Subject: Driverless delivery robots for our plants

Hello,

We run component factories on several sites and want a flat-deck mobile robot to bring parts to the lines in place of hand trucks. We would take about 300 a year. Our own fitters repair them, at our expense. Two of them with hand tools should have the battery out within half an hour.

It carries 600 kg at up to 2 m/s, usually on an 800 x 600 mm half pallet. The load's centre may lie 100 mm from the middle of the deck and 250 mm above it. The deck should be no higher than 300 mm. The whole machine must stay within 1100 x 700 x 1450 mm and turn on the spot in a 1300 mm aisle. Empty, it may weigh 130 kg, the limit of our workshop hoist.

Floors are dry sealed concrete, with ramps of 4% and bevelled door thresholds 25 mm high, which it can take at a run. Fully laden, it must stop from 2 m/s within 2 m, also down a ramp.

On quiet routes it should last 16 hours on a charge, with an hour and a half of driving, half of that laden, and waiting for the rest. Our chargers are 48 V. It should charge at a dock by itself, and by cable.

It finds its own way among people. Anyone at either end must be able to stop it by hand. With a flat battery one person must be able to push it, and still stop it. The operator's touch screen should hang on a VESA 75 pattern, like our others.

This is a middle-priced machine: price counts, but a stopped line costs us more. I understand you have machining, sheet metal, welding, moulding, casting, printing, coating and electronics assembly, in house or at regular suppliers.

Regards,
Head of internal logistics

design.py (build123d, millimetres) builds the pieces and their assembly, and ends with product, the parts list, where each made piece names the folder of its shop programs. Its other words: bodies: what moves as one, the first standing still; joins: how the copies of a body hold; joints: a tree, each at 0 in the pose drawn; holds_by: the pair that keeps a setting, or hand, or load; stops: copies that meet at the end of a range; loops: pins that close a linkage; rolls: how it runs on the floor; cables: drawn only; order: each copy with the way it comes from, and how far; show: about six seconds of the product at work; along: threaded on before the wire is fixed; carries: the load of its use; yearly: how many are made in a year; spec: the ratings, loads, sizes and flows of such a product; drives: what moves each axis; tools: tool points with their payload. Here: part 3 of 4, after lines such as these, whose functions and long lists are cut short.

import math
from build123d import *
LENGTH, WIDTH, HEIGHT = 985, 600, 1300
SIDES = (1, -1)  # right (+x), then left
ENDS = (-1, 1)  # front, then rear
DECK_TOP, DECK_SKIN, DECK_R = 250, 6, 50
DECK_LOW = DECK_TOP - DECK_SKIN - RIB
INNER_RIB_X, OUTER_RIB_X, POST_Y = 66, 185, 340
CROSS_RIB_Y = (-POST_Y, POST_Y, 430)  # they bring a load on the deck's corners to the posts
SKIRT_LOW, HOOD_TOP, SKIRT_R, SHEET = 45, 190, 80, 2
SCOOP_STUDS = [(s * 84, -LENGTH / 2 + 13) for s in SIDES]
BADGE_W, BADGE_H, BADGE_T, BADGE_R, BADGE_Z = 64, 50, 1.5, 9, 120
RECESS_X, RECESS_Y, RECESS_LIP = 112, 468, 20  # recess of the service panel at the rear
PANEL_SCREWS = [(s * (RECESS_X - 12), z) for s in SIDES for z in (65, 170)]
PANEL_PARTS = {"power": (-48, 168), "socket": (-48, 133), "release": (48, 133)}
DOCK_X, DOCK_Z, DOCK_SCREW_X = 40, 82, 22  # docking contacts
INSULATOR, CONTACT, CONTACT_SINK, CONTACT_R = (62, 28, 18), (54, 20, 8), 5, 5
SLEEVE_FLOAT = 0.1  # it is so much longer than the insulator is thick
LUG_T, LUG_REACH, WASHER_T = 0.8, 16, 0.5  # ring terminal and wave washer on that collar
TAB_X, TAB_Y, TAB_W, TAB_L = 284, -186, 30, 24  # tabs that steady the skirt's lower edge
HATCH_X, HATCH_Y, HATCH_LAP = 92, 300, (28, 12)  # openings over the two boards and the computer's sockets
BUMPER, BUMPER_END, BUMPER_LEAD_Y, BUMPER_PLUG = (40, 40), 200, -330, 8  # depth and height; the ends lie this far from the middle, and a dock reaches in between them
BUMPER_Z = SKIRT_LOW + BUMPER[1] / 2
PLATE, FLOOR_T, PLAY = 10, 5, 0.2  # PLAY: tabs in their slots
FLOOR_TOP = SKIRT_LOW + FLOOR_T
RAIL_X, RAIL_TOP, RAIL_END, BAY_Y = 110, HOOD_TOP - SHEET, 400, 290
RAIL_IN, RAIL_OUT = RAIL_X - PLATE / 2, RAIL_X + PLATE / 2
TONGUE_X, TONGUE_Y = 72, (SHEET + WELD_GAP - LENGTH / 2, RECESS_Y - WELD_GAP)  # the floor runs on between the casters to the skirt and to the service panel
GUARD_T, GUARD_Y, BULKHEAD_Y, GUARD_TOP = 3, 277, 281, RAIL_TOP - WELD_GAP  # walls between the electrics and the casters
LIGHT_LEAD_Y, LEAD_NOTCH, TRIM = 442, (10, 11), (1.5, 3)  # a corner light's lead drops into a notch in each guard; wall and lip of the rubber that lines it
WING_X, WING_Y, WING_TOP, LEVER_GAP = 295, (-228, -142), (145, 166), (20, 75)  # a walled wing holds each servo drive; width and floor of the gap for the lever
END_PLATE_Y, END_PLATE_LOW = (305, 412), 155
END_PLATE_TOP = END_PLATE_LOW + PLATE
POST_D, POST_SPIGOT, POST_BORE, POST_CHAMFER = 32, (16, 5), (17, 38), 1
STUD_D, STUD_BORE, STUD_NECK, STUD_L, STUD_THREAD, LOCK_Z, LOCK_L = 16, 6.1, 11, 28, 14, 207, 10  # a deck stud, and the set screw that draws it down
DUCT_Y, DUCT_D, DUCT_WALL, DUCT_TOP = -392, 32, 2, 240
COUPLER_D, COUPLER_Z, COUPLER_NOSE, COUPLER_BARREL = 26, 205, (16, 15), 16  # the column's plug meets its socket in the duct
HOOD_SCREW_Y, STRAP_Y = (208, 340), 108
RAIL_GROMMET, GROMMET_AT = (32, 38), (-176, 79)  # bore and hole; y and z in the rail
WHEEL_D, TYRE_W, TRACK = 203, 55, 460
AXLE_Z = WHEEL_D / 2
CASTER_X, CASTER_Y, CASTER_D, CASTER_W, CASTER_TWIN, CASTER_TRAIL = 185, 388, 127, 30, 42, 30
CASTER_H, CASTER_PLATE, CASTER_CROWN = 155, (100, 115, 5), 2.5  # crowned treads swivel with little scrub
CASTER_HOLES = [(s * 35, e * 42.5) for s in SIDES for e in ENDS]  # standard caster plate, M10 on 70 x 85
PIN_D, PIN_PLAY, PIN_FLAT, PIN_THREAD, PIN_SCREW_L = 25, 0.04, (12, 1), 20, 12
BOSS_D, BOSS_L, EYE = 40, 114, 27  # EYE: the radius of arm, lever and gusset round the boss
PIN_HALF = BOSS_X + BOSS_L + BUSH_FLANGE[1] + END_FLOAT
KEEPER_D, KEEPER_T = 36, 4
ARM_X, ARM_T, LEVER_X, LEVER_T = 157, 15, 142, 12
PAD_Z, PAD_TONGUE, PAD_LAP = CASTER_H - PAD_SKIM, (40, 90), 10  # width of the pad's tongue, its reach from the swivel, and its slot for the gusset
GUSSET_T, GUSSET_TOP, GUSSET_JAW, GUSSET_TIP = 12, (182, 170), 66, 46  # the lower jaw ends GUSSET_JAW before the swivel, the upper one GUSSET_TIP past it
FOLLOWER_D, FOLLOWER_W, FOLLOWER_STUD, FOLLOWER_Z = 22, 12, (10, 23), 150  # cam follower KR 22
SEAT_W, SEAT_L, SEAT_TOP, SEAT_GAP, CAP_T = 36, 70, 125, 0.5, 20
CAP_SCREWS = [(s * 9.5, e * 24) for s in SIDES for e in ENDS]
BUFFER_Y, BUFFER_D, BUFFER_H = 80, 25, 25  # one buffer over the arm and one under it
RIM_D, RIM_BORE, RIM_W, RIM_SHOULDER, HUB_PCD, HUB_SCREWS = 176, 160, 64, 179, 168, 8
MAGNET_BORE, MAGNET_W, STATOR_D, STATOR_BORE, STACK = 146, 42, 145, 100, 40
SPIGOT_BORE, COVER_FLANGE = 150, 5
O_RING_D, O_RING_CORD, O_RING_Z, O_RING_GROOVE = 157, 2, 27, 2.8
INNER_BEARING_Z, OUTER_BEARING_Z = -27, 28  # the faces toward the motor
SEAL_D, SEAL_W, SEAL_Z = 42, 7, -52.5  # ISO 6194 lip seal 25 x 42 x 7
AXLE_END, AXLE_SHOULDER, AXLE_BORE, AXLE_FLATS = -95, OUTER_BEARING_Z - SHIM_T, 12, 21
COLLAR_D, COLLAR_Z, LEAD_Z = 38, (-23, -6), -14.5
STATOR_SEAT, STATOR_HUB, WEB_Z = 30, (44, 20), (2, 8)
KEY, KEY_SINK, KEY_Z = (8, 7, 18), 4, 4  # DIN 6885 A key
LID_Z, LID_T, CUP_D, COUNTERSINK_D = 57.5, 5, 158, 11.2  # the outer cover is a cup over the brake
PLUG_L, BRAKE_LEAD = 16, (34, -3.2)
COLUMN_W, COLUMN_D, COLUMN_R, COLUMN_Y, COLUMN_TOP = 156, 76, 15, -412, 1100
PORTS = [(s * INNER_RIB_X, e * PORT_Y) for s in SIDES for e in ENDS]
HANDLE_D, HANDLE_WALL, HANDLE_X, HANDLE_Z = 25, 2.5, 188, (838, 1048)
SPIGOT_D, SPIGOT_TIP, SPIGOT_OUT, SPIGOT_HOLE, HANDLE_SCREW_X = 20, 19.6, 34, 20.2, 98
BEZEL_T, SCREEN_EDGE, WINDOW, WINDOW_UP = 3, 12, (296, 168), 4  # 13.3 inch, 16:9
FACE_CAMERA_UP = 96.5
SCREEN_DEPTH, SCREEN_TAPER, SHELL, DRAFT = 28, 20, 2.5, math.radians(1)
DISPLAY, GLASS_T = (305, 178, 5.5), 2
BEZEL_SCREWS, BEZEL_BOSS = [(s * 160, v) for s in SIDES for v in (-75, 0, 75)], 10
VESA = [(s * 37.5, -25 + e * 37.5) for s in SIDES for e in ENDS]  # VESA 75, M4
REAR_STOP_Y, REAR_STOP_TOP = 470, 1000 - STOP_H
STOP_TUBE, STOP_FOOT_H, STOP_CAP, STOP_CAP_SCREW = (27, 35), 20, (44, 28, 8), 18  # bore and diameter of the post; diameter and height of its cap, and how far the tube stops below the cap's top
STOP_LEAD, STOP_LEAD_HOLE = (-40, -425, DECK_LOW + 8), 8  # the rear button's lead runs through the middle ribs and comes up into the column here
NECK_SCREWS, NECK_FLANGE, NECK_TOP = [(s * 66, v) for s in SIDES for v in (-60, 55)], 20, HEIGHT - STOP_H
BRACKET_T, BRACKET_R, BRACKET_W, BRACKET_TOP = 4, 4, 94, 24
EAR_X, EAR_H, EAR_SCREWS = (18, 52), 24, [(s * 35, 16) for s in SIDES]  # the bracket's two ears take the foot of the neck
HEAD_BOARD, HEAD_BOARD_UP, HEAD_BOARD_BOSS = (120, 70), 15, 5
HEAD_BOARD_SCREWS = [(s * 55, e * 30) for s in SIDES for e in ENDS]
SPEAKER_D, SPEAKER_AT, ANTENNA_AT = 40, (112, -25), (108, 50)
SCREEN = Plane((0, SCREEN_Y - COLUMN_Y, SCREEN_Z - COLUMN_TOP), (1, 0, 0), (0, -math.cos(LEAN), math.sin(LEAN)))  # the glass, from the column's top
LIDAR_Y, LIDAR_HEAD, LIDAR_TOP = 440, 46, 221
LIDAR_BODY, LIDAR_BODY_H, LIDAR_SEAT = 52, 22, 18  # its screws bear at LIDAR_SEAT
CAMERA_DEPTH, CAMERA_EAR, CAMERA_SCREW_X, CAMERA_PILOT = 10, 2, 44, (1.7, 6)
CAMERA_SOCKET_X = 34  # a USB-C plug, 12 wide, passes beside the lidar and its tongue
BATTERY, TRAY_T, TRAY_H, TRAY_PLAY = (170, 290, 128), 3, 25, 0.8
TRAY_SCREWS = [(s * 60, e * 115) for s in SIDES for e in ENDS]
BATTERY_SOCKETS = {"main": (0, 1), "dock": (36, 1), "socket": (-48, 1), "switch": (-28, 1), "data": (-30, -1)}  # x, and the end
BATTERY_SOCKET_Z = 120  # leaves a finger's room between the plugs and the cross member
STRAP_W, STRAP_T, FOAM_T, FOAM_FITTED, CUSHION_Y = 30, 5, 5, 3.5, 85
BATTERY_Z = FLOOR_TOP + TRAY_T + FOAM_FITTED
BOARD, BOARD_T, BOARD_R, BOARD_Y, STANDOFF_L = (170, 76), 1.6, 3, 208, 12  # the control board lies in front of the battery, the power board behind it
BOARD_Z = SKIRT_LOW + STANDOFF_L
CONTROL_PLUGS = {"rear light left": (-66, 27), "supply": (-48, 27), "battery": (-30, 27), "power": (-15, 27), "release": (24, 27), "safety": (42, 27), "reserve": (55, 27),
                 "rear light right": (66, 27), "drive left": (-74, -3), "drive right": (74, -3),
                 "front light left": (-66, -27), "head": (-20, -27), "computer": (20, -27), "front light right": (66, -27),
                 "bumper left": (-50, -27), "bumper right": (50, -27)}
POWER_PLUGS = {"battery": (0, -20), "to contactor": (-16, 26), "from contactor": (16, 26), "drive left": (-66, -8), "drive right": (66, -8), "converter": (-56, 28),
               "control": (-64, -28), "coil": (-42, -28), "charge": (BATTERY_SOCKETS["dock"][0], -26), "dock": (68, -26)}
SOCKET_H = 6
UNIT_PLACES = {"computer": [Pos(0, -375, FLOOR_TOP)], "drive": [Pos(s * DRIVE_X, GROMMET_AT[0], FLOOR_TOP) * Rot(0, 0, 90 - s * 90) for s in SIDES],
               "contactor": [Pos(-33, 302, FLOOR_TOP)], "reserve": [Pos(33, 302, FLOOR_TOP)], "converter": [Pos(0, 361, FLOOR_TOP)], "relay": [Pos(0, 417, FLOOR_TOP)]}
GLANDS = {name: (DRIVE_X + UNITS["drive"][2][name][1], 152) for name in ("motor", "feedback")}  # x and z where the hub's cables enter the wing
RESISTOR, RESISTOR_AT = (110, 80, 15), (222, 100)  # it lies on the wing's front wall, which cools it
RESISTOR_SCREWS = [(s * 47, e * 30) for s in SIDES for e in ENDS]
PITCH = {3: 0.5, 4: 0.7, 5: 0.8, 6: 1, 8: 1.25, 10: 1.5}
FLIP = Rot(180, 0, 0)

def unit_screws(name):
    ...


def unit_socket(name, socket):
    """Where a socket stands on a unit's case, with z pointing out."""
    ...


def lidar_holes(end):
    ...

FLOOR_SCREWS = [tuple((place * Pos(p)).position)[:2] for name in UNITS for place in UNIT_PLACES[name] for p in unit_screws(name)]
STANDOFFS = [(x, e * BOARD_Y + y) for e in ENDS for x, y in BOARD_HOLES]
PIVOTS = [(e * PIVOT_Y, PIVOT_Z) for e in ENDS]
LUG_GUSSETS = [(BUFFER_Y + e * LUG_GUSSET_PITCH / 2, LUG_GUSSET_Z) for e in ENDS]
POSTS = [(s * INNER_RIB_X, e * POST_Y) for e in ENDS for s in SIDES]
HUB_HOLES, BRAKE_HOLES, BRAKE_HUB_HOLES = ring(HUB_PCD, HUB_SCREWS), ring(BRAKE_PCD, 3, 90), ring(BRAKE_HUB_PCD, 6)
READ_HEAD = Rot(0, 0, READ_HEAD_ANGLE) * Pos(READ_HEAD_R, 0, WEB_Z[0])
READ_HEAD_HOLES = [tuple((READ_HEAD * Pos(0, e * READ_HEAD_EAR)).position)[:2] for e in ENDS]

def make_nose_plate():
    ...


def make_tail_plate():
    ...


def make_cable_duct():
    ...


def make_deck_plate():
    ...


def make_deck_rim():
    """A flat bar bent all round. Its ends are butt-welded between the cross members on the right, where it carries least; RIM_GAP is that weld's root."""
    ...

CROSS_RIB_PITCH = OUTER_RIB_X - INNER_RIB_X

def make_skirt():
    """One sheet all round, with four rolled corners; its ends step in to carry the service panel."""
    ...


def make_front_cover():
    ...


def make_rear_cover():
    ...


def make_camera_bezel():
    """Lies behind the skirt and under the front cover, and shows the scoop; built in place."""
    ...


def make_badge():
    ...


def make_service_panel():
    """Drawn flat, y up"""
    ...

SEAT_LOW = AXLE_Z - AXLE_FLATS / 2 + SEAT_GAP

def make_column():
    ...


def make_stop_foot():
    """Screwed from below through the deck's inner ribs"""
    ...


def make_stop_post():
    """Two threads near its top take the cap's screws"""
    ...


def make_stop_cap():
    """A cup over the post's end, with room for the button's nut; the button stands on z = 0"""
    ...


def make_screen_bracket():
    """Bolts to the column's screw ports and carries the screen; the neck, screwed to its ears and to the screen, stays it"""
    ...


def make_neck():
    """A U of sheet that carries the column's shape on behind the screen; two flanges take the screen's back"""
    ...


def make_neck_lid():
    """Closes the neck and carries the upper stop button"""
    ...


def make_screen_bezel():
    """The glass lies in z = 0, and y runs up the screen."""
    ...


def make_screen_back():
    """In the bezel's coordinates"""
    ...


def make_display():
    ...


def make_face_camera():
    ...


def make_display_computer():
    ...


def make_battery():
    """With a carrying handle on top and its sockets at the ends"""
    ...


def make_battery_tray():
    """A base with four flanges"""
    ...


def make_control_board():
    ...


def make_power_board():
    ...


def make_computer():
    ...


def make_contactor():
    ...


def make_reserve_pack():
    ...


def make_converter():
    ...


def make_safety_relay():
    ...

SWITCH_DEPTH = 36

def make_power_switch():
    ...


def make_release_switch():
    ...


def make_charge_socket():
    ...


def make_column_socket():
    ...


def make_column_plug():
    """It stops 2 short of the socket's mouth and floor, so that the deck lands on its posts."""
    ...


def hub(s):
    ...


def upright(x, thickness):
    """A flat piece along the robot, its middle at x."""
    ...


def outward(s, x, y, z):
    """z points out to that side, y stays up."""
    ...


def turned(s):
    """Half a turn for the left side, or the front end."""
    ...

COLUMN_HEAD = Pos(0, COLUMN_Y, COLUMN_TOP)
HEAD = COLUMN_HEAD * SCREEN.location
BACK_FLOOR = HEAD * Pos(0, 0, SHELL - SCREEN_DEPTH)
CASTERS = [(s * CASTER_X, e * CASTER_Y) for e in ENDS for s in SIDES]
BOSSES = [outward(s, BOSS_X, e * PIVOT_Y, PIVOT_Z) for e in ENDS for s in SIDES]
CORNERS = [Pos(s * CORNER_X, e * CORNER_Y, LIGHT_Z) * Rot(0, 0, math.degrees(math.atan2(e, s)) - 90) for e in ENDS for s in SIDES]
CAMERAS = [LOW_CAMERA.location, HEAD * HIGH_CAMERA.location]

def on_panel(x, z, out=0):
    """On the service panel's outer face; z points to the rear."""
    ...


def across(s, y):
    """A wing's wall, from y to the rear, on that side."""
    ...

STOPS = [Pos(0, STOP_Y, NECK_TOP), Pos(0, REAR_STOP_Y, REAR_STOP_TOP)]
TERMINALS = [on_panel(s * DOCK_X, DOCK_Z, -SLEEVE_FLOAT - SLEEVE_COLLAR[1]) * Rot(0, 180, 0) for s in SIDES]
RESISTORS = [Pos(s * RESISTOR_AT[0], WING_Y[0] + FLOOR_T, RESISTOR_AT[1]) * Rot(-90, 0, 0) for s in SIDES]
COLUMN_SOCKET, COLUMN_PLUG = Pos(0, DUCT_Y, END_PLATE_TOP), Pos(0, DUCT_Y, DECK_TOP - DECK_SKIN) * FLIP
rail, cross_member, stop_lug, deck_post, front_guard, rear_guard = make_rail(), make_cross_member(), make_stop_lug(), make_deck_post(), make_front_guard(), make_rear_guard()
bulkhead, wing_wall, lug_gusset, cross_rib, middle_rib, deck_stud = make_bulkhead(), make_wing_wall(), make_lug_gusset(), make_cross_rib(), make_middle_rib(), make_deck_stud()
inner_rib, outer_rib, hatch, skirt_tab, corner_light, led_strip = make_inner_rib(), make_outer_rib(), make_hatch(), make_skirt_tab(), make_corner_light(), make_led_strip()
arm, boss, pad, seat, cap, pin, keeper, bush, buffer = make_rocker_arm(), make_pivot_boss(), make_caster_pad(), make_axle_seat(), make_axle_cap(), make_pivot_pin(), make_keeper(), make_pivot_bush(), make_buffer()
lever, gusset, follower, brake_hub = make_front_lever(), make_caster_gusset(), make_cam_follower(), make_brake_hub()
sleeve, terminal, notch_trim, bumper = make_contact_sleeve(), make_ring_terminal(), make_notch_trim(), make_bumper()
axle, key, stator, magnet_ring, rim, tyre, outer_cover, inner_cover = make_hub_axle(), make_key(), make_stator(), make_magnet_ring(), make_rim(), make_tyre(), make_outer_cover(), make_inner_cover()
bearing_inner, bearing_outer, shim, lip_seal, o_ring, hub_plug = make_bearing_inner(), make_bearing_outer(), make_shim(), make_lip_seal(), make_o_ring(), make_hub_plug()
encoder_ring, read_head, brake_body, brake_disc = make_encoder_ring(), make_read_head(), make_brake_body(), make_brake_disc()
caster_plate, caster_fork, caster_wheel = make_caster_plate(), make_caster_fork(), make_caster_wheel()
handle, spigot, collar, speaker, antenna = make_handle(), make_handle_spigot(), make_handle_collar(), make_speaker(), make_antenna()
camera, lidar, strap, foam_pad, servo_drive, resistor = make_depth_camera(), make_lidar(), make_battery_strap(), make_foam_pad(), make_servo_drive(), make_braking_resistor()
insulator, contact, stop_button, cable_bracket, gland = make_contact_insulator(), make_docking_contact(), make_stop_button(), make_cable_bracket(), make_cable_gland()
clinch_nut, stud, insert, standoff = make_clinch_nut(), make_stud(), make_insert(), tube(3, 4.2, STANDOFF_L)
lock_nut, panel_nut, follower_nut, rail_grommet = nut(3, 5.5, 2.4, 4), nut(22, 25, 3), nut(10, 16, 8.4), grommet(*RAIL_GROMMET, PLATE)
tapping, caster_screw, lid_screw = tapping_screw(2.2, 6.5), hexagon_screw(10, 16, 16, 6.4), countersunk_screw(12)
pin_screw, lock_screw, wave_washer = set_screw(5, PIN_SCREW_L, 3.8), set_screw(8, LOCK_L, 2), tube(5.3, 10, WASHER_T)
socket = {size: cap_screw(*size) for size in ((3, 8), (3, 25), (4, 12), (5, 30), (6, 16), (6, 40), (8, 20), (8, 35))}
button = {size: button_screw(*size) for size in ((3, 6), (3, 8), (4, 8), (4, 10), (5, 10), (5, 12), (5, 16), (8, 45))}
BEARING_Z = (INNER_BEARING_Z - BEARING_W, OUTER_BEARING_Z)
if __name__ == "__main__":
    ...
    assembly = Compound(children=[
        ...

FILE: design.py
        *[turned(-1) * upright(-s * (TONGUE_X - GUARD_T / 2), GUARD_T) * front_guard for s in SIDES],  # Front guard
        *[upright(s * (TONGUE_X - GUARD_T / 2), GUARD_T) * rear_guard for s in SIDES],  # Rear guard
        *[Pos(s * (TONGUE_X + RAIL_IN) / 2, e * BULKHEAD_Y + GUARD_T * (e > 0), FLOOR_TOP) * Plane.XZ.location * bulkhead for e in ENDS for s in SIDES],  # Bulkhead
        Pos(0, 0, END_PLATE_LOW) * make_nose_plate(),  # Nose plate-1
        Pos(0, 0, END_PLATE_LOW) * make_tail_plate(),  # Tail plate-1
        *[Pos(s * ARM_X, BUFFER_Y, z) * Rot(0, 0, 90 * s) * stop_lug for s in SIDES for z in (RAIL_TOP - PLATE, FLOOR_TOP)],  # Stop lug
        *[Plane((s * RAIL_OUT, y - s * PLATE / 2, z), (0, 0, 1), (0, s, 0)).location * lug_gusset for s in SIDES for y, z in LUG_GUSSETS],  # Lug gusset
        *[Pos(s * INNER_RIB_X, e * POST_Y, END_PLATE_TOP) * turned(e) * deck_post for e in ENDS for s in SIDES],  # Deck post
        Pos(0, DUCT_Y, END_PLATE_TOP) * make_cable_duct(),  # Cable duct-1
        *[across(s, WING_Y[1] - FLOOR_T) * cable_bracket for s in SIDES],  # Cable bracket
        *[across(s, WING_Y[0]) * wing_wall for s in SIDES],  # Wing wall
        *[Pos(s * x, WING_Y[1], z) * Rot(-90, 0, 0) * gland for s in SIDES for x, z in GLANDS.values()],  # Cable gland
        *[outward(s, RAIL_IN, *GROMMET_AT) * rail_grommet for s in SIDES],  # Rail grommet
        *[outward(s, TONGUE_X - GUARD_T / 2, e * LIGHT_LEAD_Y, GUARD_TOP) * notch_trim for e in ENDS for s in SIDES],  # Notch trim
        COLUMN_SOCKET * make_column_socket(),  # Column socket-1
        *[Pos(s * ARM_X, BUFFER_Y) * face * buffer for s in SIDES for face in (Pos(0, 0, RAIL_TOP - PLATE), Pos(0, 0, FLOOR_TOP + PLATE) * FLIP)],  # Buffer

        Pos(0, 0, DECK_TOP - DECK_SKIN) * make_deck_plate(),  # Deck plate-1
        Pos(0, 0, DECK_LOW) * make_deck_rim(),  # Deck rim-1
        *[Pos(s * INNER_RIB_X, 0, DECK_LOW) * inner_rib for s in SIDES],  # Inner rib
        *[Pos(s * OUTER_RIB_X, 0, DECK_LOW) * outer_rib for s in SIDES],  # Outer rib
        *[Pos(s * (INNER_RIB_X + (n + 0.5) * CROSS_RIB_PITCH), y, DECK_LOW) * Rot(0, 0, 90) * cross_rib for y in CROSS_RIB_Y for s in SIDES for n in range(2)],  # Cross rib
        *[Pos(0, y, DECK_LOW) * Rot(0, 0, 90) * middle_rib for y in CROSS_RIB_Y],  # Middle rib
        *[Pos(x, y, DECK_LOW) * deck_stud for x, y in POSTS],  # Deck stud
        *[Pos(x, y, DECK_LOW - STUD_L) * FLIP * socket[6, 40] for x, y in POSTS],  # Stud screw
        *[Pos(s * INNER_RIB_X, e * (POST_Y + POST_D / 2), LOCK_Z) * Rot(-90 * e, 0, 0) * lock_screw for e in ENDS for s in SIDES],  # Post screw
        COLUMN_PLUG * make_column_plug(),  # Column plug-1
        *[place * Pos(0, 0, -wall) * FLIP * panel_nut for place, wall in ((COLUMN_SOCKET, PLATE), (COLUMN_PLUG, DECK_SKIN))],  # Coupler nut

        Pos() * make_skirt(),  # Skirt-1
        Pos(0, 0, RAIL_TOP) * make_front_cover(),  # Front cover-1
        Pos(0, 0, RAIL_TOP) * make_rear_cover(),  # Rear cover-1
        *[Pos(s * TAB_X, TAB_Y, FLOOR_TOP) * turned(s) * skirt_tab for s in SIDES],  # Skirt tab
        *[Pos(0, 0, HOOD_TOP) * turned(e) * hatch for e in ENDS],  # Hatch
        *[Pos(s * RAIL_X, e * y, HOOD_TOP + SHEET * (y < HATCH_Y)) * button[5, 12] for e in ENDS for s in SIDES for y in HOOD_SCREW_Y],  # Hood screw
        *[Pos(s * TAB_X, TAB_Y, SKIRT_LOW) * FLIP * button[5, 10] for s in SIDES],  # Tab screw
        *[place * corner_light for place in CORNERS],  # Corner light
        *[place * led_strip for place in CORNERS],  # LED strip
        Pos() * make_camera_bezel(),  # Camera bezel-1
        *[Pos(x, y, HOOD_TOP) * FLIP * stud for x, y in SCOOP_STUDS],  # Bezel stud
        *[Pos(x, y, RAIL_TOP - 3) * FLIP * lock_nut for x, y in SCOOP_STUDS],  # Bezel nut
        *[place * camera for place in CAMERAS],  # Depth camera
        *[place * Pos(s * CAMERA_SCREW_X) * face * tapping for place, face in zip(CAMERAS, (Pos(0, 0, -CAMERA_DEPTH - CAMERA_EAR) * FLIP, Pos(0, 0, -CAMERA_DEPTH))) for s in SIDES],  # Camera screw
        Pos(0, -LENGTH / 2, BADGE_Z) * Plane.XZ.location * make_badge(),  # Badge-1
        *[Pos(0, 0, BUMPER_Z) * Rot(0, 90 - 90 * s, 0) * bumper for s in SIDES],  # Bumper

        *[Pos(x, RECESS_Y - SHEET, z) * Rot(90, 0, 0) * clinch_nut for x, z in PANEL_SCREWS],  # Clinch nut
        Pos(0, RECESS_Y + SHEET) * Plane.XZ.location * make_service_panel(),  # Service panel-1
        *[on_panel(x, z) * button[4, 8] for x, z in PANEL_SCREWS],  # Panel screw
        *[place * stop_button for place in STOPS],  # Stop button
        on_panel(*PANEL_PARTS["power"]) * make_power_switch(),  # Power switch-1
        on_panel(*PANEL_PARTS["release"]) * make_release_switch(),  # Release switch-1
        on_panel(*PANEL_PARTS["socket"]) * make_charge_socket(),  # Charge socket-1
        *[place * Pos(0, 0, -SHEET) * FLIP * panel_nut for place in STOPS + [on_panel(*at) for at in PANEL_PARTS.values()]],  # Panel nut
        *[on_panel(s * DOCK_X, DOCK_Z) * insulator for s in SIDES],  # Contact insulator
        *[on_panel(s * DOCK_X, DOCK_Z, INSULATOR[2] - CONTACT_SINK) * contact for s in SIDES],  # Docking contact
        *[on_panel(s * DOCK_X, DOCK_Z, -SLEEVE_FLOAT) * sleeve for s in SIDES],  # Contact sleeve
        *[place * terminal for place in TERMINALS],  # Ring terminal
        *[place * Pos(0, 0, LUG_T) * wave_washer for place in TERMINALS],  # Contact washer
        *[place * Pos(0, 0, LUG_T + WASHER_T) * socket[5, 30] for place in TERMINALS],  # Contact screw
        *[on_panel(s * DOCK_X + e * DOCK_SCREW_X, DOCK_Z, -SHEET) * FLIP * button[4, 10] for s in SIDES for e in ENDS],  # Insulator screw

        *[upright(s * ARM_X, ARM_T) * arm for s in SIDES],  # Rocker arm
        *[upright(s * LEVER_X, LEVER_T) * lever for s in SIDES],  # Front lever
        *[outward(s, LEVER_X + LEVER_T / 2, 0, FOLLOWER_Z) * follower for s in SIDES],  # Cam follower

        *[outward(s, LEVER_X - LEVER_T / 2, 0, FOLLOWER_Z) * FLIP * follower_nut for s in SIDES],  # Follower nut
        *[place * boss for place in BOSSES],  # Pivot boss
        *[turned(e) * upright(e * s * CASTER_X, GUSSET_T) * gusset for e in ENDS for s in SIDES],  # Caster gusset
        *[Pos(s * CASTER_X, e * CASTER_Y, PAD_Z) * turned(e) * pad for e in ENDS for s in SIDES],  # Caster pad
        *[Pos(s * ARM_X, 0, SEAT_LOW) * seat for s in SIDES],  # Axle seat
        *[Pos(s * ARM_X, 0, SEAT_LOW - SEAT_GAP - CAP_T) * cap for s in SIDES],  # Axle cap
        *[Pos(s * ARM_X + x, y, SEAT_LOW - SEAT_GAP - CAP_T) * FLIP * socket[8, 35] for s in SIDES for x, y in CAP_SCREWS],  # Cap screw
        *[place * end * bush for place in BOSSES for end in (FLIP, Pos(0, 0, BOSS_L))],  # Pivot bush
        *[outward(1, 0, y, z) * pin for y, z in PIVOTS],  # Pivot pin
        *[Pos(s * RAIL_X, y, z - PIN_D / 2 + PIN_FLAT[1] - PIN_SCREW_L) * FLIP * pin_screw for y, z in PIVOTS for s in SIDES],  # Pin screw
        *[outward(s, PIN_HALF, y, z) * keeper for y, z in PIVOTS for s in SIDES],  # Keeper
        *[outward(s, PIN_HALF + KEEPER_T, y, z) * socket[8, 20] for y, z in PIVOTS for s in SIDES],  # Keeper screw

        *[hub(s) * axle for s in SIDES],  # Hub axle
        *[hub(s) * Plane((STATOR_SEAT / 2 - KEY_SINK, 0, KEY_Z), (0, 0, 1), (1, 0, 0)).location * key for s in SIDES],  # Key
        *[hub(s) * stator for s in SIDES],  # Stator
        *[hub(s) * READ_HEAD * read_head for s in SIDES],  # Read head
        *[hub(s) * Pos(x, y, WEB_Z[0] - 3) * FLIP * socket[3, 8] for s in SIDES for x, y in READ_HEAD_HOLES],  # Read head screw
        *[hub(s) * brake_body for s in SIDES],  # Brake body
        *[hub(s) * brake_disc for s in SIDES],  # Brake disc
        *[hub(s) * Pos(x, y, WEB_Z[0]) * FLIP * socket[6, 16] for s in SIDES for x, y in BRAKE_HOLES],  # Brake screw
        *[hub(s) * brake_hub for s in SIDES],  # Brake hub
        *[hub(s) * Pos(x, y, LID_Z + LID_T) * lid_screw for s in SIDES for x, y in BRAKE_HUB_HOLES],  # Lid screw
        *[hub(s) * Pos(0, 0, z) * bearing_inner for s in SIDES for z in BEARING_Z],  # Bearing inner ring
        *[hub(s) * Pos(0, 0, z) * bearing_outer for s in SIDES for z in BEARING_Z],  # Bearing outer ring
        *[hub(s) * Pos(0, 0, AXLE_SHOULDER) * shim for s in SIDES],  # Shim
        *[hub(s) * rim for s in SIDES],  # Rim
        *[hub(s) * tyre for s in SIDES],  # Tyre
        *[hub(s) * magnet_ring for s in SIDES],  # Magnet ring
        *[hub(s) * inner_cover for s in SIDES],  # Inner cover
        *[hub(s) * outer_cover for s in SIDES],  # Outer cover
        *[hub(s) * Pos(0, 0, e * O_RING_Z) * o_ring for s in SIDES for e in ENDS],  # O-ring
        *[hub(s) * Pos(0, 0, SEAL_Z) * lip_seal for s in SIDES],  # Lip seal
        *[hub(s) * Pos(0, 0, INNER_BEARING_Z - 1) * encoder_ring for s in SIDES],  # Encoder ring
        *[hub(s) * face * Pos(x, y, RIM_W / 2 + COVER_FLANGE) * socket[4, 12] for s in SIDES for face in (FLIP, Pos()) for x, y in HUB_HOLES],  # Hub screw
        *[hub(s) * Pos(0, 0, AXLE_END) * turned(s) * hub_plug for s in SIDES],  # Hub plug

        *[Pos(at) * caster_plate for at in CASTERS],  # Caster plate
        *[Pos(at) * caster_fork for at in CASTERS],  # Caster fork
        *[Pos(x + s * CASTER_TWIN / 2, y - CASTER_TRAIL, CASTER_D / 2) * Rot(0, 90, 0) * caster_wheel for x, y in CASTERS for s in SIDES],  # Caster wheel
        *[Pos(at) * Pos(x, y, CASTER_H - CASTER_PLATE[2]) * FLIP * caster_screw for at in CASTERS for x, y in CASTER_HOLES],  # Caster screw

        Pos(0, 0, FLOOR_TOP) * make_battery_tray(),  # Battery tray-1
        *[Pos(x, y, FLOOR_TOP + TRAY_T) * button[4, 8] for x, y in TRAY_SCREWS],  # Tray screw
        Pos(0, 0, BATTERY_Z) * make_battery(),  # Battery-1
        *[Pos(0, e * STRAP_Y, RAIL_TOP) * strap for e in ENDS],  # Battery strap
        *[Pos(0, e * STRAP_Y, RAIL_TOP - FOAM_T) * foam_pad for e in ENDS],  # Foam pad
        *[Pos(0, e * CUSHION_Y, FLOOR_TOP + TRAY_T) * foam_pad for e in ENDS],  # Foam pad
        *[Pos(s * RAIL_X, e * STRAP_Y, RAIL_TOP + STRAP_T) * button[5, 16] for e in ENDS for s in SIDES],  # Strap screw
        *[Pos(x, y, SKIRT_LOW) * standoff for x, y in STANDOFFS],  # Standoff
        Pos(0, -BOARD_Y, BOARD_Z) * make_control_board(),  # Control board-1
        Pos(0, BOARD_Y, BOARD_Z) * make_power_board(),  # Power board-1
        *[Pos(x, y, BOARD_Z + BOARD_T) * button[3, 6] for x, y in STANDOFFS],  # Board screw
        UNIT_PLACES["computer"][0] * make_computer(),  # Computer-1
        *[place * servo_drive for place in UNIT_PLACES["drive"]],  # Servo drive
        UNIT_PLACES["contactor"][0] * make_contactor(),  # Contactor-1
        UNIT_PLACES["reserve"][0] * make_reserve_pack(),  # Reserve pack-1
        UNIT_PLACES["converter"][0] * make_converter(),  # Converter-1
        UNIT_PLACES["relay"][0] * make_safety_relay(),  # Safety relay-1
        *[Pos(x, y, SKIRT_LOW) * FLIP * button[4, 10] for x, y in FLOOR_SCREWS],  # Unit screw
        *[place * resistor for place in RESISTORS],  # Braking resistor
        *[place * Pos(x, y, -FLOOR_T) * FLIP * button[4, 10] for place in RESISTORS for x, y in RESISTOR_SCREWS],  # Resistor screw
        *[Pos(0, e * LIDAR_Y, END_PLATE_TOP) * turned(-e) * lidar for e in ENDS],  # Lidar
        *[Pos(x, y, END_PLATE_TOP + LIDAR_SEAT) * socket[3, 25] for e in ENDS for x, y in lidar_holes(e)],  # Lidar screw

        Pos(0, COLUMN_Y, DECK_TOP) * make_column(),  # Column-1
        *[Pos(x, COLUMN_Y + y, DECK_LOW) * FLIP * button[8, 45] for x, y in PORTS],  # Column screw
        Pos(0, REAR_STOP_Y, DECK_TOP) * make_stop_foot(),  # Stop foot-1
        Pos(0, REAR_STOP_Y, DECK_TOP + STOP_FOOT_H) * make_stop_post(),  # Stop post-1
        *[Pos(s * INNER_RIB_X, REAR_STOP_Y, DECK_LOW) * FLIP * button[8, 45] for s in SIDES],  # Foot screw
        STOPS[1] * make_stop_cap(),  # Stop cap-1
        *[outward(s, STOP_CAP[0] / 2, REAR_STOP_Y, REAR_STOP_TOP - STOP_CAP_SCREW) * button[4, 8] for s in SIDES],  # Stop cap screw
        *[Pos(0, COLUMN_Y, z) * Rot(0, 90, 0) * spigot for z in HANDLE_Z],  # Handle spigot
        *[outward(s, COLUMN_W / 2, COLUMN_Y, z) * collar for s in SIDES for z in HANDLE_Z],  # Handle collar
        *[Pos(0, COLUMN_Y, sum(HANDLE_Z) / 2) * Rot(0, 90 - 90 * s, 0) * handle for s in SIDES],  # Handle
        *[Pos(s * HANDLE_SCREW_X, COLUMN_Y + HANDLE_D / 2, z) * Rot(-90, 0, 0) * button[5, 16] for s in SIDES for z in HANDLE_Z],  # Handle screw
        COLUMN_HEAD * make_screen_bracket(),  # Screen bracket-1
        *[COLUMN_HEAD * Pos(x, y, BRACKET_T) * socket[8, 20] for x, y in PORTS],  # Bracket screw
        COLUMN_HEAD * make_neck(),  # Neck-1
        Pos(0, COLUMN_Y, NECK_TOP - SHEET) * make_neck_lid(),  # Neck lid-1
        *[HEAD * Pos(x, v, -SCREEN_DEPTH - SHEET) * FLIP * clinch_nut for x, v in NECK_SCREWS],  # Neck nut
        *[COLUMN_HEAD * Pos(x, COLUMN_D / 2, z) * Rot(-90, 0, 0) * button[4, 8] for x, z in EAR_SCREWS],  # Ear screw
        HEAD * make_screen_back(),  # Screen back-1
        *[BACK_FLOOR * Pos(at) * button[4, 8] for at in VESA],  # Mount screw
        *[BACK_FLOOR * Pos(at) * button[4, 8] for at in NECK_SCREWS],  # Neck screw
        *[BACK_FLOOR * Pos(s * SPEAKER_AT[0], SPEAKER_AT[1]) * speaker for s in SIDES],  # Speaker
        *[BACK_FLOOR * Pos(s * ANTENNA_AT[0], ANTENNA_AT[1]) * antenna for s in SIDES],  # Antenna
        BACK_FLOOR * Pos(0, HEAD_BOARD_UP, HEAD_BOARD_BOSS) * make_display_computer(),  # Display computer-1
        *[BACK_FLOOR * Pos(x, HEAD_BOARD_UP + v, HEAD_BOARD_BOSS + BOARD_T) * tapping for x, v in HEAD_BOARD_SCREWS],  # Computer screw
        HEAD * make_screen_bezel(),  # Screen bezel-1
        *[HEAD * Pos(x, v, -BEZEL_BOSS) * FLIP * insert for x, v in BEZEL_SCREWS],  # Bezel insert
        HEAD * Pos(0, WINDOW_UP) * make_display(),  # Display-1
        HEAD * Pos(0, FACE_CAMERA_UP, -BEZEL_T) * make_face_camera(),  # Face camera-1
        *[HEAD * Pos(x, v, -BEZEL_BOSS - SHELL) * FLIP * button[3, 8] for x, v in BEZEL_SCREWS],  # Screen screw
    ])


# ================================================================ cables
# Rails: 48 V 40 A from the battery through the power board's main fuse; 48 V behind the contactor, through a 20 A fuse to each servo drive (15 A rated, 35 A peak in the phases);
#   24 V 10 A from the converter (7.5 A fuse at 48 V) to the control board, with a fuse for each branch: computer 2 A, safety relay and brakes (2 x 25 W) 3 A,
#   enable and coils 0.5 A, each drive's logic 0.5 A, the reserve pack's charger 0.5 A, each side's lights 0.25 A;
#   12 V 2 A from the control board, for the head; 5 V from the two computers' ports, for lidars and cameras; 3.3 V on the control board; 25.6 V 1 Ah in the reserve pack.
# Each hub's stator, read head and brake reach its servo drive by the motor and feedback cables; the drive takes CAN, enable, quick stop and its 24 V from the control board.
# The stop buttons on neck and rear post lie in series, with two closed channels, on the safety relay; two spare poles of the column's plug join their leads.
# The channels also run through both bumpers, by way of the control board. A pressed bumper shorts them together, which the relay takes as a stop; the release key makes the board bypass the bumpers.
# The relay acts in two steps. Its instant contact feeds both brakes and the drives' quick-stop input: when it opens,
#   the brakes fall in and the drives, still enabled, ramp down into their resistors. Its 1.5 s contact then takes away enable and the coils' supply, and the contactor drops.
# The controller closes the precharge relay, then the contactor once the bus stands at 90% (0.7 s); after a stop it waits for a touch on the screen. The safety relay watches the contactor's mirror contact.
# The release key breaks enable, earths the brakes' returns and lets the reserve pack feed the stop circuit: a robot with a flat battery can be pushed, and each stop button still brakes it.
# The power switch tells the battery's management board to connect or isolate the pack. The charge socket goes to its charge port, which is fused and dead until a charger answers.
# The docking contacts reach that port through a blocking diode on the power board, so only a dock can make them live.
# The column's Ethernet, 12 V and stop channels pass one keyed plug, which mates as the deck is set down. The leads of the hood's lights, bumpers and camera come down with it, and are plugged through the hatches.
# A cable of several cores is drawn as one; its plugs, and the tie mounts that hold it, are left out
BEND = 3.3  # radius of a bend, in cable diameters
CHANNEL_X, COVER_Z, DROP_Y = 96.5, 182, -263  # between battery and rail; under the hood; behind the computer
TURN_Z = COLUMN_TOP + 30  # where the column's cables turn into the head
POLES = {"data": (-5, -2), "supply": (0, 5), "stop": (5, -2), "rear stop": (0, -7)}
NAMES = {1: "right", -1: "left"}


def run(body, d, *corners):
    """Points and directions along straight runs with round bends."""
    points = [Vector(c) for c in corners]
    ways = [(b - a).normalized() for a, b in zip(points, points[1:])]
    marks = [(points[0], ways[0])]
    for corner, before, after in zip(points[1:], ways, ways[1:]):
        cut = BEND * d * math.tan(math.radians(before.get_angle(after)) / 2)
        marks += [(corner - before * cut, before), (corner + after * cut, after)]
    return [[body, [round(v, 2) for v in point], [round(v, 3) for v in way]] for point, way in [*marks, (points[-1], ways[-1])]]


def cable(d, colour, *corners, body="frame"):
    return {"d": d, "finish": f"{colour} rubber", "through": run(body, d, *corners)}


def at(place, *point):
    return tuple((place * Pos(point)).position)


def rise(point, z):
    """A socket that looks up, and the corner above it."""
    return [point, (*point[:2], z)]


def drop(point, z):
    return rise(point, z)[::-1]


def behind(point, y):
    """A socket that looks along the robot, and the corner before it."""
    return [point, (point[0], y, point[2])]


def port(unit, name, k=0):
    return at(UNIT_PLACES[unit][k] * unit_socket(unit, name), 0, 0, SOCKET_H)


def control(name):
    return (CONTROL_PLUGS[name][0], CONTROL_PLUGS[name][1] - BOARD_Y, BOARD_Z + BOARD_T)


def power(name):
    return (POWER_PLUGS[name][0], POWER_PLUGS[name][1] + BOARD_Y, BOARD_Z + BOARD_T)


def battery(name):
    x, end = BATTERY_SOCKETS[name]
    return (x, end * (BATTERY[1] / 2 + SOCKET_H), BATTERY_SOCKET_Z)


def panel(name):
    return (PANEL_PARTS[name][0], RECESS_Y + SHEET - SWITCH_DEPTH, PANEL_PARTS[name][1])


def to_battery(name, y, z):
    """From y at the height z, over the power board, to a battery socket."""
    x = BATTERY_SOCKETS[name][0]
    return [(x, y, z), (x, 230, z), *behind(battery(name), 180)[::-1]]


def to_control(s, y, z, name):
    """From y along the channel on that side, at the height z, to a plug on the control board."""
    return [(s * CHANNEL_X, y, z), (s * CHANNEL_X, -158, z), *drop(control(name), z)]


def to_computer(name, z):
    """Down behind the computer, from the height z, and into its socket."""
    socket = port("computer", name)
    return [(socket[0], DROP_Y, z), *behind(socket, DROP_Y)[::-1]]


def pole(place, name, z):
    """A lead's end on the column's plug or socket, and the corner at the height z."""
    x, y = POLES[name]
    return rise((x, DUCT_Y + y, at(place, 0, 0, -COUPLER_BARREL)[2]), z)


def service_loop(s, k, d, colour, socket, up, turn, swing, mouth):
    """A hub's cable is held only at its plug and its gland. Between them it runs forward to turn, swings out under the lever, and rises to mouth, before the gland.

    That is 30 mm more than the straight way with the wheel at its lowest.
    """
    x, z, (gland_x, gland_z) = s * (TRACK / 2 + AXLE_END - PLUG_L / 2), AXLE_Z + up, GLANDS[socket]
    through = run("frame", d, (x, -16, z), (x, turn, z), (s * swing[0], *swing[1:]), (s * gland_x, mouth, gland_z), *drop(port("drive", socket, k), gland_z))
    return {"d": d, "finish": f"{colour} rubber", "through": [[f"{NAMES[s]} rocker", *mark[1:]] for mark in through[:3]] + through[3:]}


def side_cables(s, k):
    rocker, side, x, low = f"{NAMES[s]} rocker", NAMES[s], s * CHANNEL_X, COVER_Z - 3.3  # low: just under a light's lead
    inside = lambda d, colour, *corners: cable(d, colour, *[at(hub(s), *c) for c in corners], body=rocker)
    lead = lambda x, y, z: [(x, y, AXLE_END + 10), (x, y, z)]
    led = lambda e: [at(CORNERS[k + 1 + e], 0, SKIRT_R - SHEET - 1.5), at(CORNERS[k + 1 + e], 0, 60), (s * 250, e * LIGHT_LEAD_Y, COVER_Z), (s * 44, e * LIGHT_LEAD_Y, COVER_Z), (s * 44, e * 252, COVER_Z)]
    dock, lane = (power("dock")[0] + s * 2.5, *power("dock")[1:]), 60 + s * 2.5
    supply, signal, chopper = (port("drive", name, k) for name in ("supply", "control", "resistor"))
    return [
        cable(7, "red", *rise(power(f"drive {side}"), 92), (x, 165, 92), (x, 100, supply[2]), (x, *supply[1:]), supply),  # drive supply, 2 x 2.5 mm2
        cable(5, "grey", *rise(control(f"drive {side}"), signal[2]), (x, *signal[1:]), signal),  # CAN, 24 V for the logic, enable, quick stop and the brake's two leads
        cable(4, "white", *rise(chopper, 133), (chopper[0], WING_Y[0] + FLOOR_T + RESISTOR[2], 133)),  # braking resistor
        service_loop(s, k, 7, "orange", "motor", 4.5, -60, (179, -63, 101), -97),  # three phases of 1.5 mm2
        service_loop(s, k, 6, "black", "feedback", -4.5, -88, (180, -97, 92), -104),  # encoder and brake
        *[inside(2.5, colour, *lead(-shift, 0, LEAD_Z + shift), (STATOR_BORE / 2, 0, LEAD_Z + shift)) for colour, shift in (("yellow", 2.6), ("green", 0), ("blue", -2.6))],  # phases
        inside(2.5, "black", *lead(0, 3.2, LEAD_Z), (30.4, 3.2, LEAD_Z), (30.4, 20.5, LEAD_Z)),  # read head
        inside(2.5, "red", *lead(0, BRAKE_LEAD[1], LEAD_Z), (*BRAKE_LEAD, LEAD_Z), (*BRAKE_LEAD, WEB_Z[1])),  # brake
        cable(3, "black", *led(-1), *drop(control(f"front light {side}"), COVER_Z)),
        cable(3, "yellow", (s * (WIDTH / 2 - 2 * SHEET), BUMPER_LEAD_Y, BUMPER_Z), (s * 284, BUMPER_LEAD_Y, BUMPER_Z), (s * 284, BUMPER_LEAD_Y, low), (s * 230, -LIGHT_LEAD_Y, low),
              (s * 44, -LIGHT_LEAD_Y, low), (s * 44, -252, low), *drop(control(f"bumper {side}"), low)),  # bumper
        cable(3, "black", *led(1), (x, 252, COVER_Z), *to_control(s, 252, 103, f"rear light {side}")),
        cable(4, "red" if s > 0 else "black", *rise(at(TERMINALS[k], 0, -LUG_REACH, 2.5), 112), (lane, 430, 112), (lane, 380, 112), (lane, 330, 134), (lane, 260, 134), *drop(dock, 134)),  # docking contact
        cable(2, "black", at(HEAD, s * 49, 5, -15), at(HEAD, s * 75, 5, -15), at(HEAD, s * 80, SPEAKER_AT[1], -16), at(HEAD, s * (SPEAKER_AT[0] - 11), SPEAKER_AT[1], -16)),  # speaker
        cable(1.2, "grey", at(HEAD, s * 49, 28, -15), at(HEAD, s * 95, 28, -15), at(HEAD, s * 95, ANTENNA_AT[1], -15), at(HEAD, s * 95, ANTENNA_AT[1], SHELL + 1 - SCREEN_DEPTH)),  # antenna
    ]


def to_head_board(x):
    return [at(HEAD, x, -56, -15), at(HEAD, x, HEAD_BOARD_UP + 3 - HEAD_BOARD[1] / 2, -15)]


LIDAR_PORT = [(22 * e, e * (LIDAR_Y - LIDAR_BODY / 2), 176) for e in ENDS]
CAMERA_PORT = (CAMERA_SOCKET_X, 0, -CAMERA_DEPTH - CAMERA_EAR)
CABLES = [
    *side_cables(1, 0), *side_cables(-1, 1),
    cable(9, "red", *behind(battery("main"), power("battery")[1]), power("battery")),  # 2 x 4 mm2, silicone
    cable(5, "red", *behind(battery("dock"), power("charge")[1]), power("charge")),  # from the blocking diode to the charge port
    cable(5, "red", *rise(power("to contactor"), 125), *drop(port("contactor", "in"), 125)),
    cable(5, "red", *rise(power("from contactor"), 125), *drop(port("contactor", "out"), 125)),
    cable(3, "yellow", *rise(power("coil"), 105), (-38, 235, 132), *drop(port("contactor", "coil"), 132)),
    cable(3, "yellow", *rise(port("contactor", "mirror"), 120), *drop(port("relay", "mirror"), 120)),
    cable(4, "red", *rise(power("converter"), 113), (-62, 285, 113), (-62, 320, 113), *drop(port("converter", "in"), 113)),
    cable(4, "blue", *rise(port("converter", "out"), 112), (-63, 348, 121), (-63, 265, 121), *to_control(-1, 238, 114, "supply")),  # 24 V
    cable(4, "grey", *rise(power("control"), 105), *to_control(-1, 165, 128, "power")),  # coils and bus voltage
    cable(4, "grey", *behind(battery("data"), control("battery")[1]), control("battery")),  # battery CAN
    cable(3, "blue", *rise(port("reserve", "out"), 123), (70, 268, 123), *to_control(1, 248, 110, "reserve")),
    cable(5, "yellow", *rise(port("relay", "control"), 118), (34, 350, 118), (34, 250, 118), *to_control(1, 216, 118, "safety")),
    cable(5, "grey", *behind(panel("release"), 400), (42, 330, 126), (42, 256, 126), *to_control(1, 226, 126, "release")),
    cable(3, "grey", *behind(panel("power"), 415), *to_battery("switch", 380, panel("power")[2])),
    cable(5, "red", *behind(panel("socket"), 400), *to_battery("socket", 340, 140)),
    cable(4, "yellow", (0, REAR_STOP_Y, REAR_STOP_TOP - SWITCH_DEPTH), (0, REAR_STOP_Y, STOP_LEAD[2]), (0, 300, STOP_LEAD[2]), (STOP_LEAD[0], 200, STOP_LEAD[2]), STOP_LEAD,
          (*STOP_LEAD[:2], 285), *pole(COLUMN_PLUG, "rear stop", 285)[::-1]),  # rear stop button, under the deck
    cable(4, "yellow", *pole(COLUMN_SOCKET, "stop", 118), (-62, -268, 118), (-CHANNEL_X, -232, 138), (-CHANNEL_X, 238, 138), (-63, 265, 129), (-63, 365, 129), (-63, 395, 105),
          *drop(port("relay", "stop"), 105)),
    cable(4, "red", *pole(COLUMN_SOCKET, "supply", 135), *drop(control("head"), 135)),  # 12 V
    cable(5, "blue", *pole(COLUMN_SOCKET, "data", 129), *to_computer("head", 129)),  # Ethernet
    cable(5, "grey", *rise(control("computer"), port("computer", "control")[2]), *behind(port("computer", "control"), DROP_Y)[::-1]),  # 24 V and CAN
    cable(4, "black", LIDAR_PORT[0], *to_computer("front lidar", 176)),
    cable(4, "black", *behind(LIDAR_PORT[1], 260), (22, 260, 142), (CHANNEL_X, 205, 142), (CHANNEL_X, -240, 142), *to_computer("rear lidar", 142)),
    cable(4, "black", at(CAMERAS[0], *CAMERA_PORT), at(CAMERAS[0], CAMERA_SOCKET_X, 0, -41), (CAMERA_SOCKET_X, -420, COVER_Z), (CAMERA_SOCKET_X, -320, COVER_Z), *to_computer("low camera", COVER_Z)),
    cable(4, "yellow", *pole(COLUMN_PLUG, "stop", NECK_TOP - SWITCH_DEPTH)),
    cable(5, "blue", *pole(COLUMN_PLUG, "data", TURN_Z), *to_head_board(-14)),  # Ethernet
    cable(4, "red", *pole(COLUMN_PLUG, "supply", TURN_Z + 12), *to_head_board(-2)),  # 12 V
    cable(3, "black", at(CAMERAS[1], *CAMERA_PORT), at(HEAD, 12, -74, -20), *to_head_board(12)),  # high camera, on an angled plug
    cable(1, "white", at(HEAD, 0, 47, -15), at(HEAD, 0, 66, -15), at(HEAD, 0, 66, -GLASS_T - DISPLAY[2])),  # display's ribbon
    cable(1.2, "black", at(HEAD, 20, 47, -15), at(HEAD, 20, 75, -15), at(HEAD, 8, FACE_CAMERA_UP, -12), at(HEAD, 8, FACE_CAMERA_UP, -BEZEL_T - 2)),  # face camera
]


# ================================================================ product
GREY, BLACK = "#5d5f5e paint", "#262626 paint"
ALUMINIUM, SHEET_ALUMINIUM, STEEL = "aluminium 6061-T6", "aluminium 5052-H32", "structural steel S355"
X, Y, Z = [1, 0, 0], [0, 1, 0], [0, 0, 1]
FROM_BELOW, FROM_FRONT = [0, 0, -1], [0, -1, 0]
TO_GLASS, TO_NECK = list(SCREEN.z_dir), list(-SCREEN.z_dir)
HIGH_SIGHT, HIGH_SLIDE = list(Plane(CAMERAS[1]).z_dir), list(Plane(CAMERAS[1]).y_dir)
CASTER = "twin-wheel swivel caster 127 mm, 300 kg, plate 115 x 100, offset 30"
MOTOR = "frameless outer-rotor servo motor 160 x 40 on a keyed carrier, 48 V 500 W, 25 N m rated, 60 N m peak"
BRAKE = "spring-applied brake 140 mm, 24 V 25 W, 60 N m"
COUPLER = "keyed floating blind-mate connector M22 with D barrel, 16 poles, 24 V 3 A"
CASTER_NAMES = ["front right", "front left", "rear right", "rear left"]


def made(name, material, finish):
    return {name: {"folder": name.lower().replace(" ", "_"), "material": material, "finish": finish}}


def female(points, d, start, end):
    return [{"male": False, "d": d, "pitch": PITCH[d], "from": [x, y, start], "to": [x, y, end]} for x, y in points]


def unit(name, bought, grams, finish):
    return {"bought": bought, "grams": grams, "finish": finish, "threads": female(unit_screws(name), 4, 0, 8)}


def male(d, pitch, start, end):
    return [{"male": True, "d": d, "pitch": pitch, "from": [0, 0, start], "to": [0, 0, end]}]


def switch(bought, grams, finish, thread=13):
    return {"bought": bought, "grams": grams, "finish": finish, "threads": male(22, 1, 0, -thread)}


def some(name, count, k=0):
    """The k-th lot of count copies."""
    return [f"{name}-{k * count + n + 1}" for n in range(count)]


def put(copies, way=None, travel=None, **more):
    return {"put": [copies] if isinstance(copies, str) else copies, **({"from": list(way), "travel": travel} if way else {}), **more}


def group(name, *steps):
    return {"group": name, "steps": list(steps)}


def bearing(n):
    return [f"Bearing inner ring-{n}", f"Bearing outer ring-{n}"]


def corner_copies(c):
    """What a rocker or a lever has at its caster's end."""
    return [f"Pivot boss-{c + 1}", f"Caster gusset-{c + 1}", f"Caster pad-{c + 1}", f"Caster plate-{c + 1}", *some("Pivot bush", 2, c), *some("Caster screw", 4, c)]


def rocker_copies(k):
    return [f"{name}-{k + 1}" for name in ("Rocker arm", "Axle seat", "Axle cap", "Hub axle", "Key", "Stator", "Read head", "Brake body", "Shim", "Hub plug")] + [
        *corner_copies(k + 2), *some("Cap screw", 4, k), *some("Read head screw", 2, k), *some("Brake screw", 3, k), *some("Bearing inner ring", 2, k)]


def lever_copies(k):
    return [f"{name}-{k + 1}" for name in ("Front lever", "Cam follower", "Follower nut")] + corner_copies(k)


def wheel_copies(k):
    return [f"{name}-{k + 1}" for name in ("Rim", "Tyre", "Magnet ring", "Inner cover", "Outer cover", "Brake hub", "Lip seal", "Encoder ring", "Brake disc")] + [
        *some("Bearing outer ring", 2, k), *some("O-ring", 2, k), *some("Hub screw", 2 * HUB_SCREWS, k), *some("Lid screw", len(BRAKE_HUB_HOLES), k)]


def corner_joins(c, arm):
    boss, gusset = f"Pivot boss-{c + 1}", f"Caster gusset-{c + 1}"
    return [[boss, arm, "weld"], [gusset, boss, "weld"], [f"Caster pad-{c + 1}", gusset, "weld"], *[[bush, boss, "press"] for bush in some("Pivot bush", 2, c)]]  # MAG


def side_joins(k):
    n, inner, outer = k + 1, 2 * k + 1, 2 * k + 2
    return [
        *corner_joins(k, f"Front lever-{n}"), *corner_joins(k + 2, f"Rocker arm-{n}"), [f"Axle seat-{n}", f"Rocker arm-{n}", "weld"],
        [f"Stator-{n}", f"Hub axle-{n}", "press"], [f"Hub plug-{n}", f"Hub axle-{n}", "glue"],  # the plug is potted in
        [f"Bearing outer ring-{inner}", f"Inner cover-{n}", "press"], [f"Bearing outer ring-{outer}", f"Brake hub-{n}", "press"], [f"Lip seal-{n}", f"Inner cover-{n}", "press"],
        [f"Encoder ring-{n}", f"Inner cover-{n}", "glue"], [f"Magnet ring-{n}", f"Rim-{n}", "glue"], [f"Tyre-{n}", f"Rim-{n}", "glue"],
    ]


def rib_joins(row):
    """The five bars of a cross rib are welded to the plate and to the long ribs that they meet."""
    (right_in, right_out, left_in, left_out), middle = some("Cross rib", 4, row), f"Middle rib-{row + 1}"
    meets = {middle: some("Inner rib", 2), right_in: ["Inner rib-1", "Outer rib-1"], right_out: ["Outer rib-1"], left_in: ["Inner rib-2", "Outer rib-2"], left_out: ["Outer rib-2"]}
    return [[rib, other, "weld"] for rib, others in meets.items() for other in ("Deck plate-1", *others)]


def weld_steps(s, e, c):
    """The boss is welded into the arm's eye; then the gusset is slid onto the boss, and the pad between its jaws."""
    return [put(f"Pivot boss-{c + 1}", [s, 0, 0], 60), put(f"Caster gusset-{c + 1}", [s, 0, 0], 70), put(f"Caster pad-{c + 1}", [0, e, 0], 150)]


def corner_steps(s, c):
    """Bushes and caster. A caster and its screws come from below, so it is changed with the hood on."""
    return [put(f"Pivot bush-{2 * c + 1}", [-s, 0, 0], 30), put(f"Pivot bush-{2 * c + 2}", [s, 0, 0], 30),
            put([f"Caster plate-{c + 1}", f"Caster fork-{c + 1}", *some("Caster wheel", 2, c)], FROM_BELOW, 160),
            *[put(some("Caster screw", 2, 2 * c + n), path=[[0, 0, -16.2], [side * 45, 0, 0], [0, 0, -160]]) for n, side in enumerate(SIDES)]]


def lever_steps(s, k):
    """A lever with the front caster goes in through the gaps in the wing's walls."""
    n = k + 1
    return [group(f"lever {n}", put(f"Front lever-{n}"), *weld_steps(s, -1, k), *corner_steps(s, k)), put(f"@lever {n}", FROM_FRONT, 520),
            put(f"Cam follower-{n}", [s, 0, 0], 40), put(f"Follower nut-{n}", path=[[-s * 11.5, 0, 0], [0, 0, 90]])]


def drive_steps(s, k):
    """A hub, its rocker and the rear caster, built aside and slid onto the rear pin and the follower.

    The rim goes on with its inner cover, whose bearing runs on the axle for 68 mm and so centres the magnets before they reach the iron.
    The brake hub goes into the disc in plain sight; the outer cover comes last, with its O-ring.
    """
    n, out, inward, inner, outer = k + 1, [s, 0, 0], [-s, 0, 0], 2 * k + 1, 2 * k + 2
    return [
        group(f"stator {n}", put(f"Stator-{n}"), put(f"Read head-{n}", inward, 40), put(some("Read head screw", 2, k), inward, 40),
              put([f"Brake body-{n}", f"Brake disc-{n}"], out, 40), put(some("Brake screw", 3, k), inward, 40)),
        group(f"inner cover {n}", put(f"Inner cover-{n}"), put(bearing(inner), out, 30), put(f"Lip seal-{n}", inward, 15), put(f"Encoder ring-{n}", out, 20), put(f"O-ring-{inner}", out, 15)),
        group(f"rim {n}", put(f"Rim-{n}"), put(f"Tyre-{n}", out, 70), put(f"@inner cover {n}", inward, 30), put(some("Hub screw", HUB_SCREWS, 2 * k), inward, 20), put(f"Magnet ring-{n}", out, 70)),
        group(f"brake hub {n}", put(f"Brake hub-{n}"), put(bearing(outer), inward, 30)),
        group(f"outer cover {n}", put(f"Outer cover-{n}"), put(f"O-ring-{outer}", inward, 15)),
        group(f"hub {n}", put(f"Hub axle-{n}"), put(f"Key-{n}", [0, s, 0], 20), put(f"@stator {n}", out, 90), put(f"@rim {n}", inward, 140), put(f"Shim-{n}", out, 40),
              put(f"@brake hub {n}", out, 40), put(f"@outer cover {n}", out, 50), put(some("Hub screw", HUB_SCREWS, 2 * k + 1), out, 40),
              put(some("Lid screw", len(BRAKE_HUB_HOLES), k), out, 20), put(f"Hub plug-{n}", inward, 20)),
        group(f"rocker {n}", put(f"Rocker arm-{n}"), put(f"Axle seat-{n}", FROM_BELOW, 50), *weld_steps(s, 1, k + 2), put(f"@hub {n}", FROM_BELOW, 160), put(f"Axle cap-{n}", FROM_BELOW, 30),
              put(some("Cap screw", 4, k), FROM_BELOW, 45), *corner_steps(s, k + 2)),
        put(f"@rocker {n}", out, 200), put([f"Keeper-{n}", f"Keeper-{n + 2}"], out, 70), put([f"Keeper screw-{n}", f"Keeper screw-{n + 2}"], out, 70),
    ]


GUARDS, WING_WALLS = some("Front guard", 2) + some("Rear guard", 2), some("Cable bracket", 2) + some("Wing wall", 2)

product = {
    "name": "Delivery robot",
    "yearly": 300,

    "pieces": {
        **{k: v for name in ("Floor", "Rail", "Cross member", "Front guard", "Rear guard", "Bulkhead", "Nose plate", "Tail plate", "Stop lug", "Lug gusset", "Deck post", "Cable duct", "Cable bracket", "Wing wall")
           for k, v in made(name, ALUMINIUM, "#3a3b3c paint").items()},
        **{k: v for name in ("Deck plate", "Deck rim", "Inner rib", "Outer rib", "Cross rib", "Middle rib", "Handle collar", "Stop foot", "Stop post", "Stop cap") for k, v in made(name, ALUMINIUM, GREY).items()},
        **{k: v for name in ("Skirt", "Front cover", "Rear cover", "Hatch", "Skirt tab", "Service panel", "Neck", "Neck lid") for k, v in made(name, SHEET_ALUMINIUM, GREY).items()},
        **{k: v for name in ("Rocker arm", "Front lever", "Pivot boss", "Caster gusset", "Caster pad", "Axle seat") for k, v in made(name, STEEL, BLACK).items()},
        **{k: v for name in ("Keeper", "Screen bracket", "Battery strap") for k, v in made(name, "mild steel S235", "zinc steel").items()},
        **{k: v for name in ("Rim", "Inner cover", "Outer cover", "Handle spigot") for k, v in made(name, ALUMINIUM, "aluminium").items()},
        **made("Battery tray", SHEET_ALUMINIUM, "aluminium"), **made("Axle cap", STEEL, "zinc steel"), **made("Foam pad", "foam", "black foam"),
        **made("Pivot pin", "hardened shaft steel", "steel"), **made("Hub axle", "alloy steel 42CrMo4", "steel"), **made("Brake hub", "steel C45", "steel"), **made("Deck stud", "steel C45", "zinc steel"),
        **made("Column", "aluminium 6063-T6", GREY), **made("Handle", "stainless steel 304", GREY),
        **made("Corner light", "PC", "#0096ff plastic"), **made("Badge", "acrylic", "#00a0ee plastic"), **made("Camera bezel", "PA12", "#808080 paint"),
        **made("Screen back", "PC-ABS", "#111111 plastic"), **made("Screen bezel", "PC-ABS", "#1c1c1c plastic"),
        **made("Contact insulator", "acetal (POM)", "black plastic"), **made("Docking contact", "copper", "nickel"), **made("Contact sleeve", "brass C360", "brass"),
        **made("Control board", "FR4", "green plastic"), **made("Power board", "FR4", "green plastic"),

        "Stator": {"bought": MOTOR, "grams": 3300, "finish": "copper", "threads": female(READ_HEAD_HOLES, 3, *WEB_Z)},
        "Magnet ring": {"bought": MOTOR, "grams": 1070, "finish": "blackened steel"},
        "Brake body": {"bought": BRAKE, "grams": 2650, "finish": "blackened steel", "threads": female(BRAKE_HOLES, 6, WEB_Z[1], WEB_Z[1] + 12)},
        "Brake disc": {"bought": BRAKE, "grams": 140, "finish": "steel"},
        "Encoder ring": {"bought": "magnetic encoder ring 82 x 62 x 3, 64 poles", "grams": 35, "finish": "blackened steel"},
        "Read head": {"bought": "magnetic encoder read head 5 V, 4096 counts, with Hall outputs", "grams": 10, "finish": "black plastic"},
        "Bearing inner ring": {"bought": "BEARING 6205"}, "Bearing outer ring": {"bought": "BEARING 6205"},
        "Shim": {"bought": "shim ring DIN 988 25 x 35 x 0.5", "material": "steel DC01", "grams": 2, "finish": "steel"},
        "Lip seal": {"bought": "radial shaft seal 25 x 42 x 7 NBR", "material": "rubber NBR", "grams": 12, "finish": "black rubber"},
        "O-ring": {"bought": f"ORING {O_RING_D}x{O_RING_CORD}"},
        "Key": {"bought": "parallel key DIN 6885 A 8 x 7 x 18", "material": "steel C45", "grams": 7, "finish": "steel"},
        "Tyre": {"bought": "bond-on polyurethane tread 203 x 55 x 176", "material": "TPU", "grams": 530, "finish": "#3c3c3c rubber"},
        # Its signal poles: the read head's 5 V, ground, A, B and three Hall lines; the brake's feed and its switched return; the screen.
        "Hub plug": {"bought": "sealed angle connector for a 12 mm bore, 3 x 30 A and 10 signal poles", "grams": 25, "finish": "black plastic"},
        "Pivot bush": {"bought": "oil-filled flanged bush 25 x 30 x 25, flange 35 x 2.5", "material": "sintered bronze", "grams": 40, "finish": "bronze"},
        "Buffer": {"bought": "polyurethane buffer 25 x 25 with M6 stud", "grams": 22, "finish": "#c8a018 rubber", "threads": male(6, 1, 0, PLATE)},
        "Cam follower": {"bought": "sealed cam follower KR 22, stud M10 x 1", "material": "bearing steel 100Cr6", "grams": 45, "finish": "steel", "threads": male(10, 1, -LEVER_T, -FOLLOWER_STUD[1])},
        "Caster plate": {"bought": CASTER, "grams": 800, "material": "mild steel S235", "finish": "zinc steel"},
        "Caster fork": {"bought": CASTER, "grams": 1070, "material": "mild steel S235", "finish": "zinc steel"},
        "Caster wheel": {"bought": CASTER, "grams": 560, "finish": "#3c3c3c rubber"},

        "Battery": {"bought": "LiFePO4 battery pack 48 V 20 Ah, 60 A peak, with protection board (BMS), thermistor and carrying handle", "grams": 9500, "finish": "#1f4f8f paint"},
        "Computer": unit("computer", "fanless navigation computer 24 V 20 W, 10 W idle", 1100, "aluminium"),
        "Servo drive": unit("drive", "sealed servo drive 48 V, 15 A rated, 35 A peak, CAN, with safe torque off, quick stop, brake output and 25 A chopper", 450, "black paint"),
        "Contactor": unit("contactor", "DC contactor 48 V 80 A, coil 24 V 3 W, with a mirror contact", 300, "black plastic"),
        "Reserve pack": unit("reserve", "LiFePO4 backup pack 25.6 V 1 Ah, 5 A, with 24 V charger, protection board and thermistor", 330, "#1f4f8f paint"),
        "Converter": unit("converter", "DC-DC converter 48 V to 24 V 10 A", 380, "aluminium"),
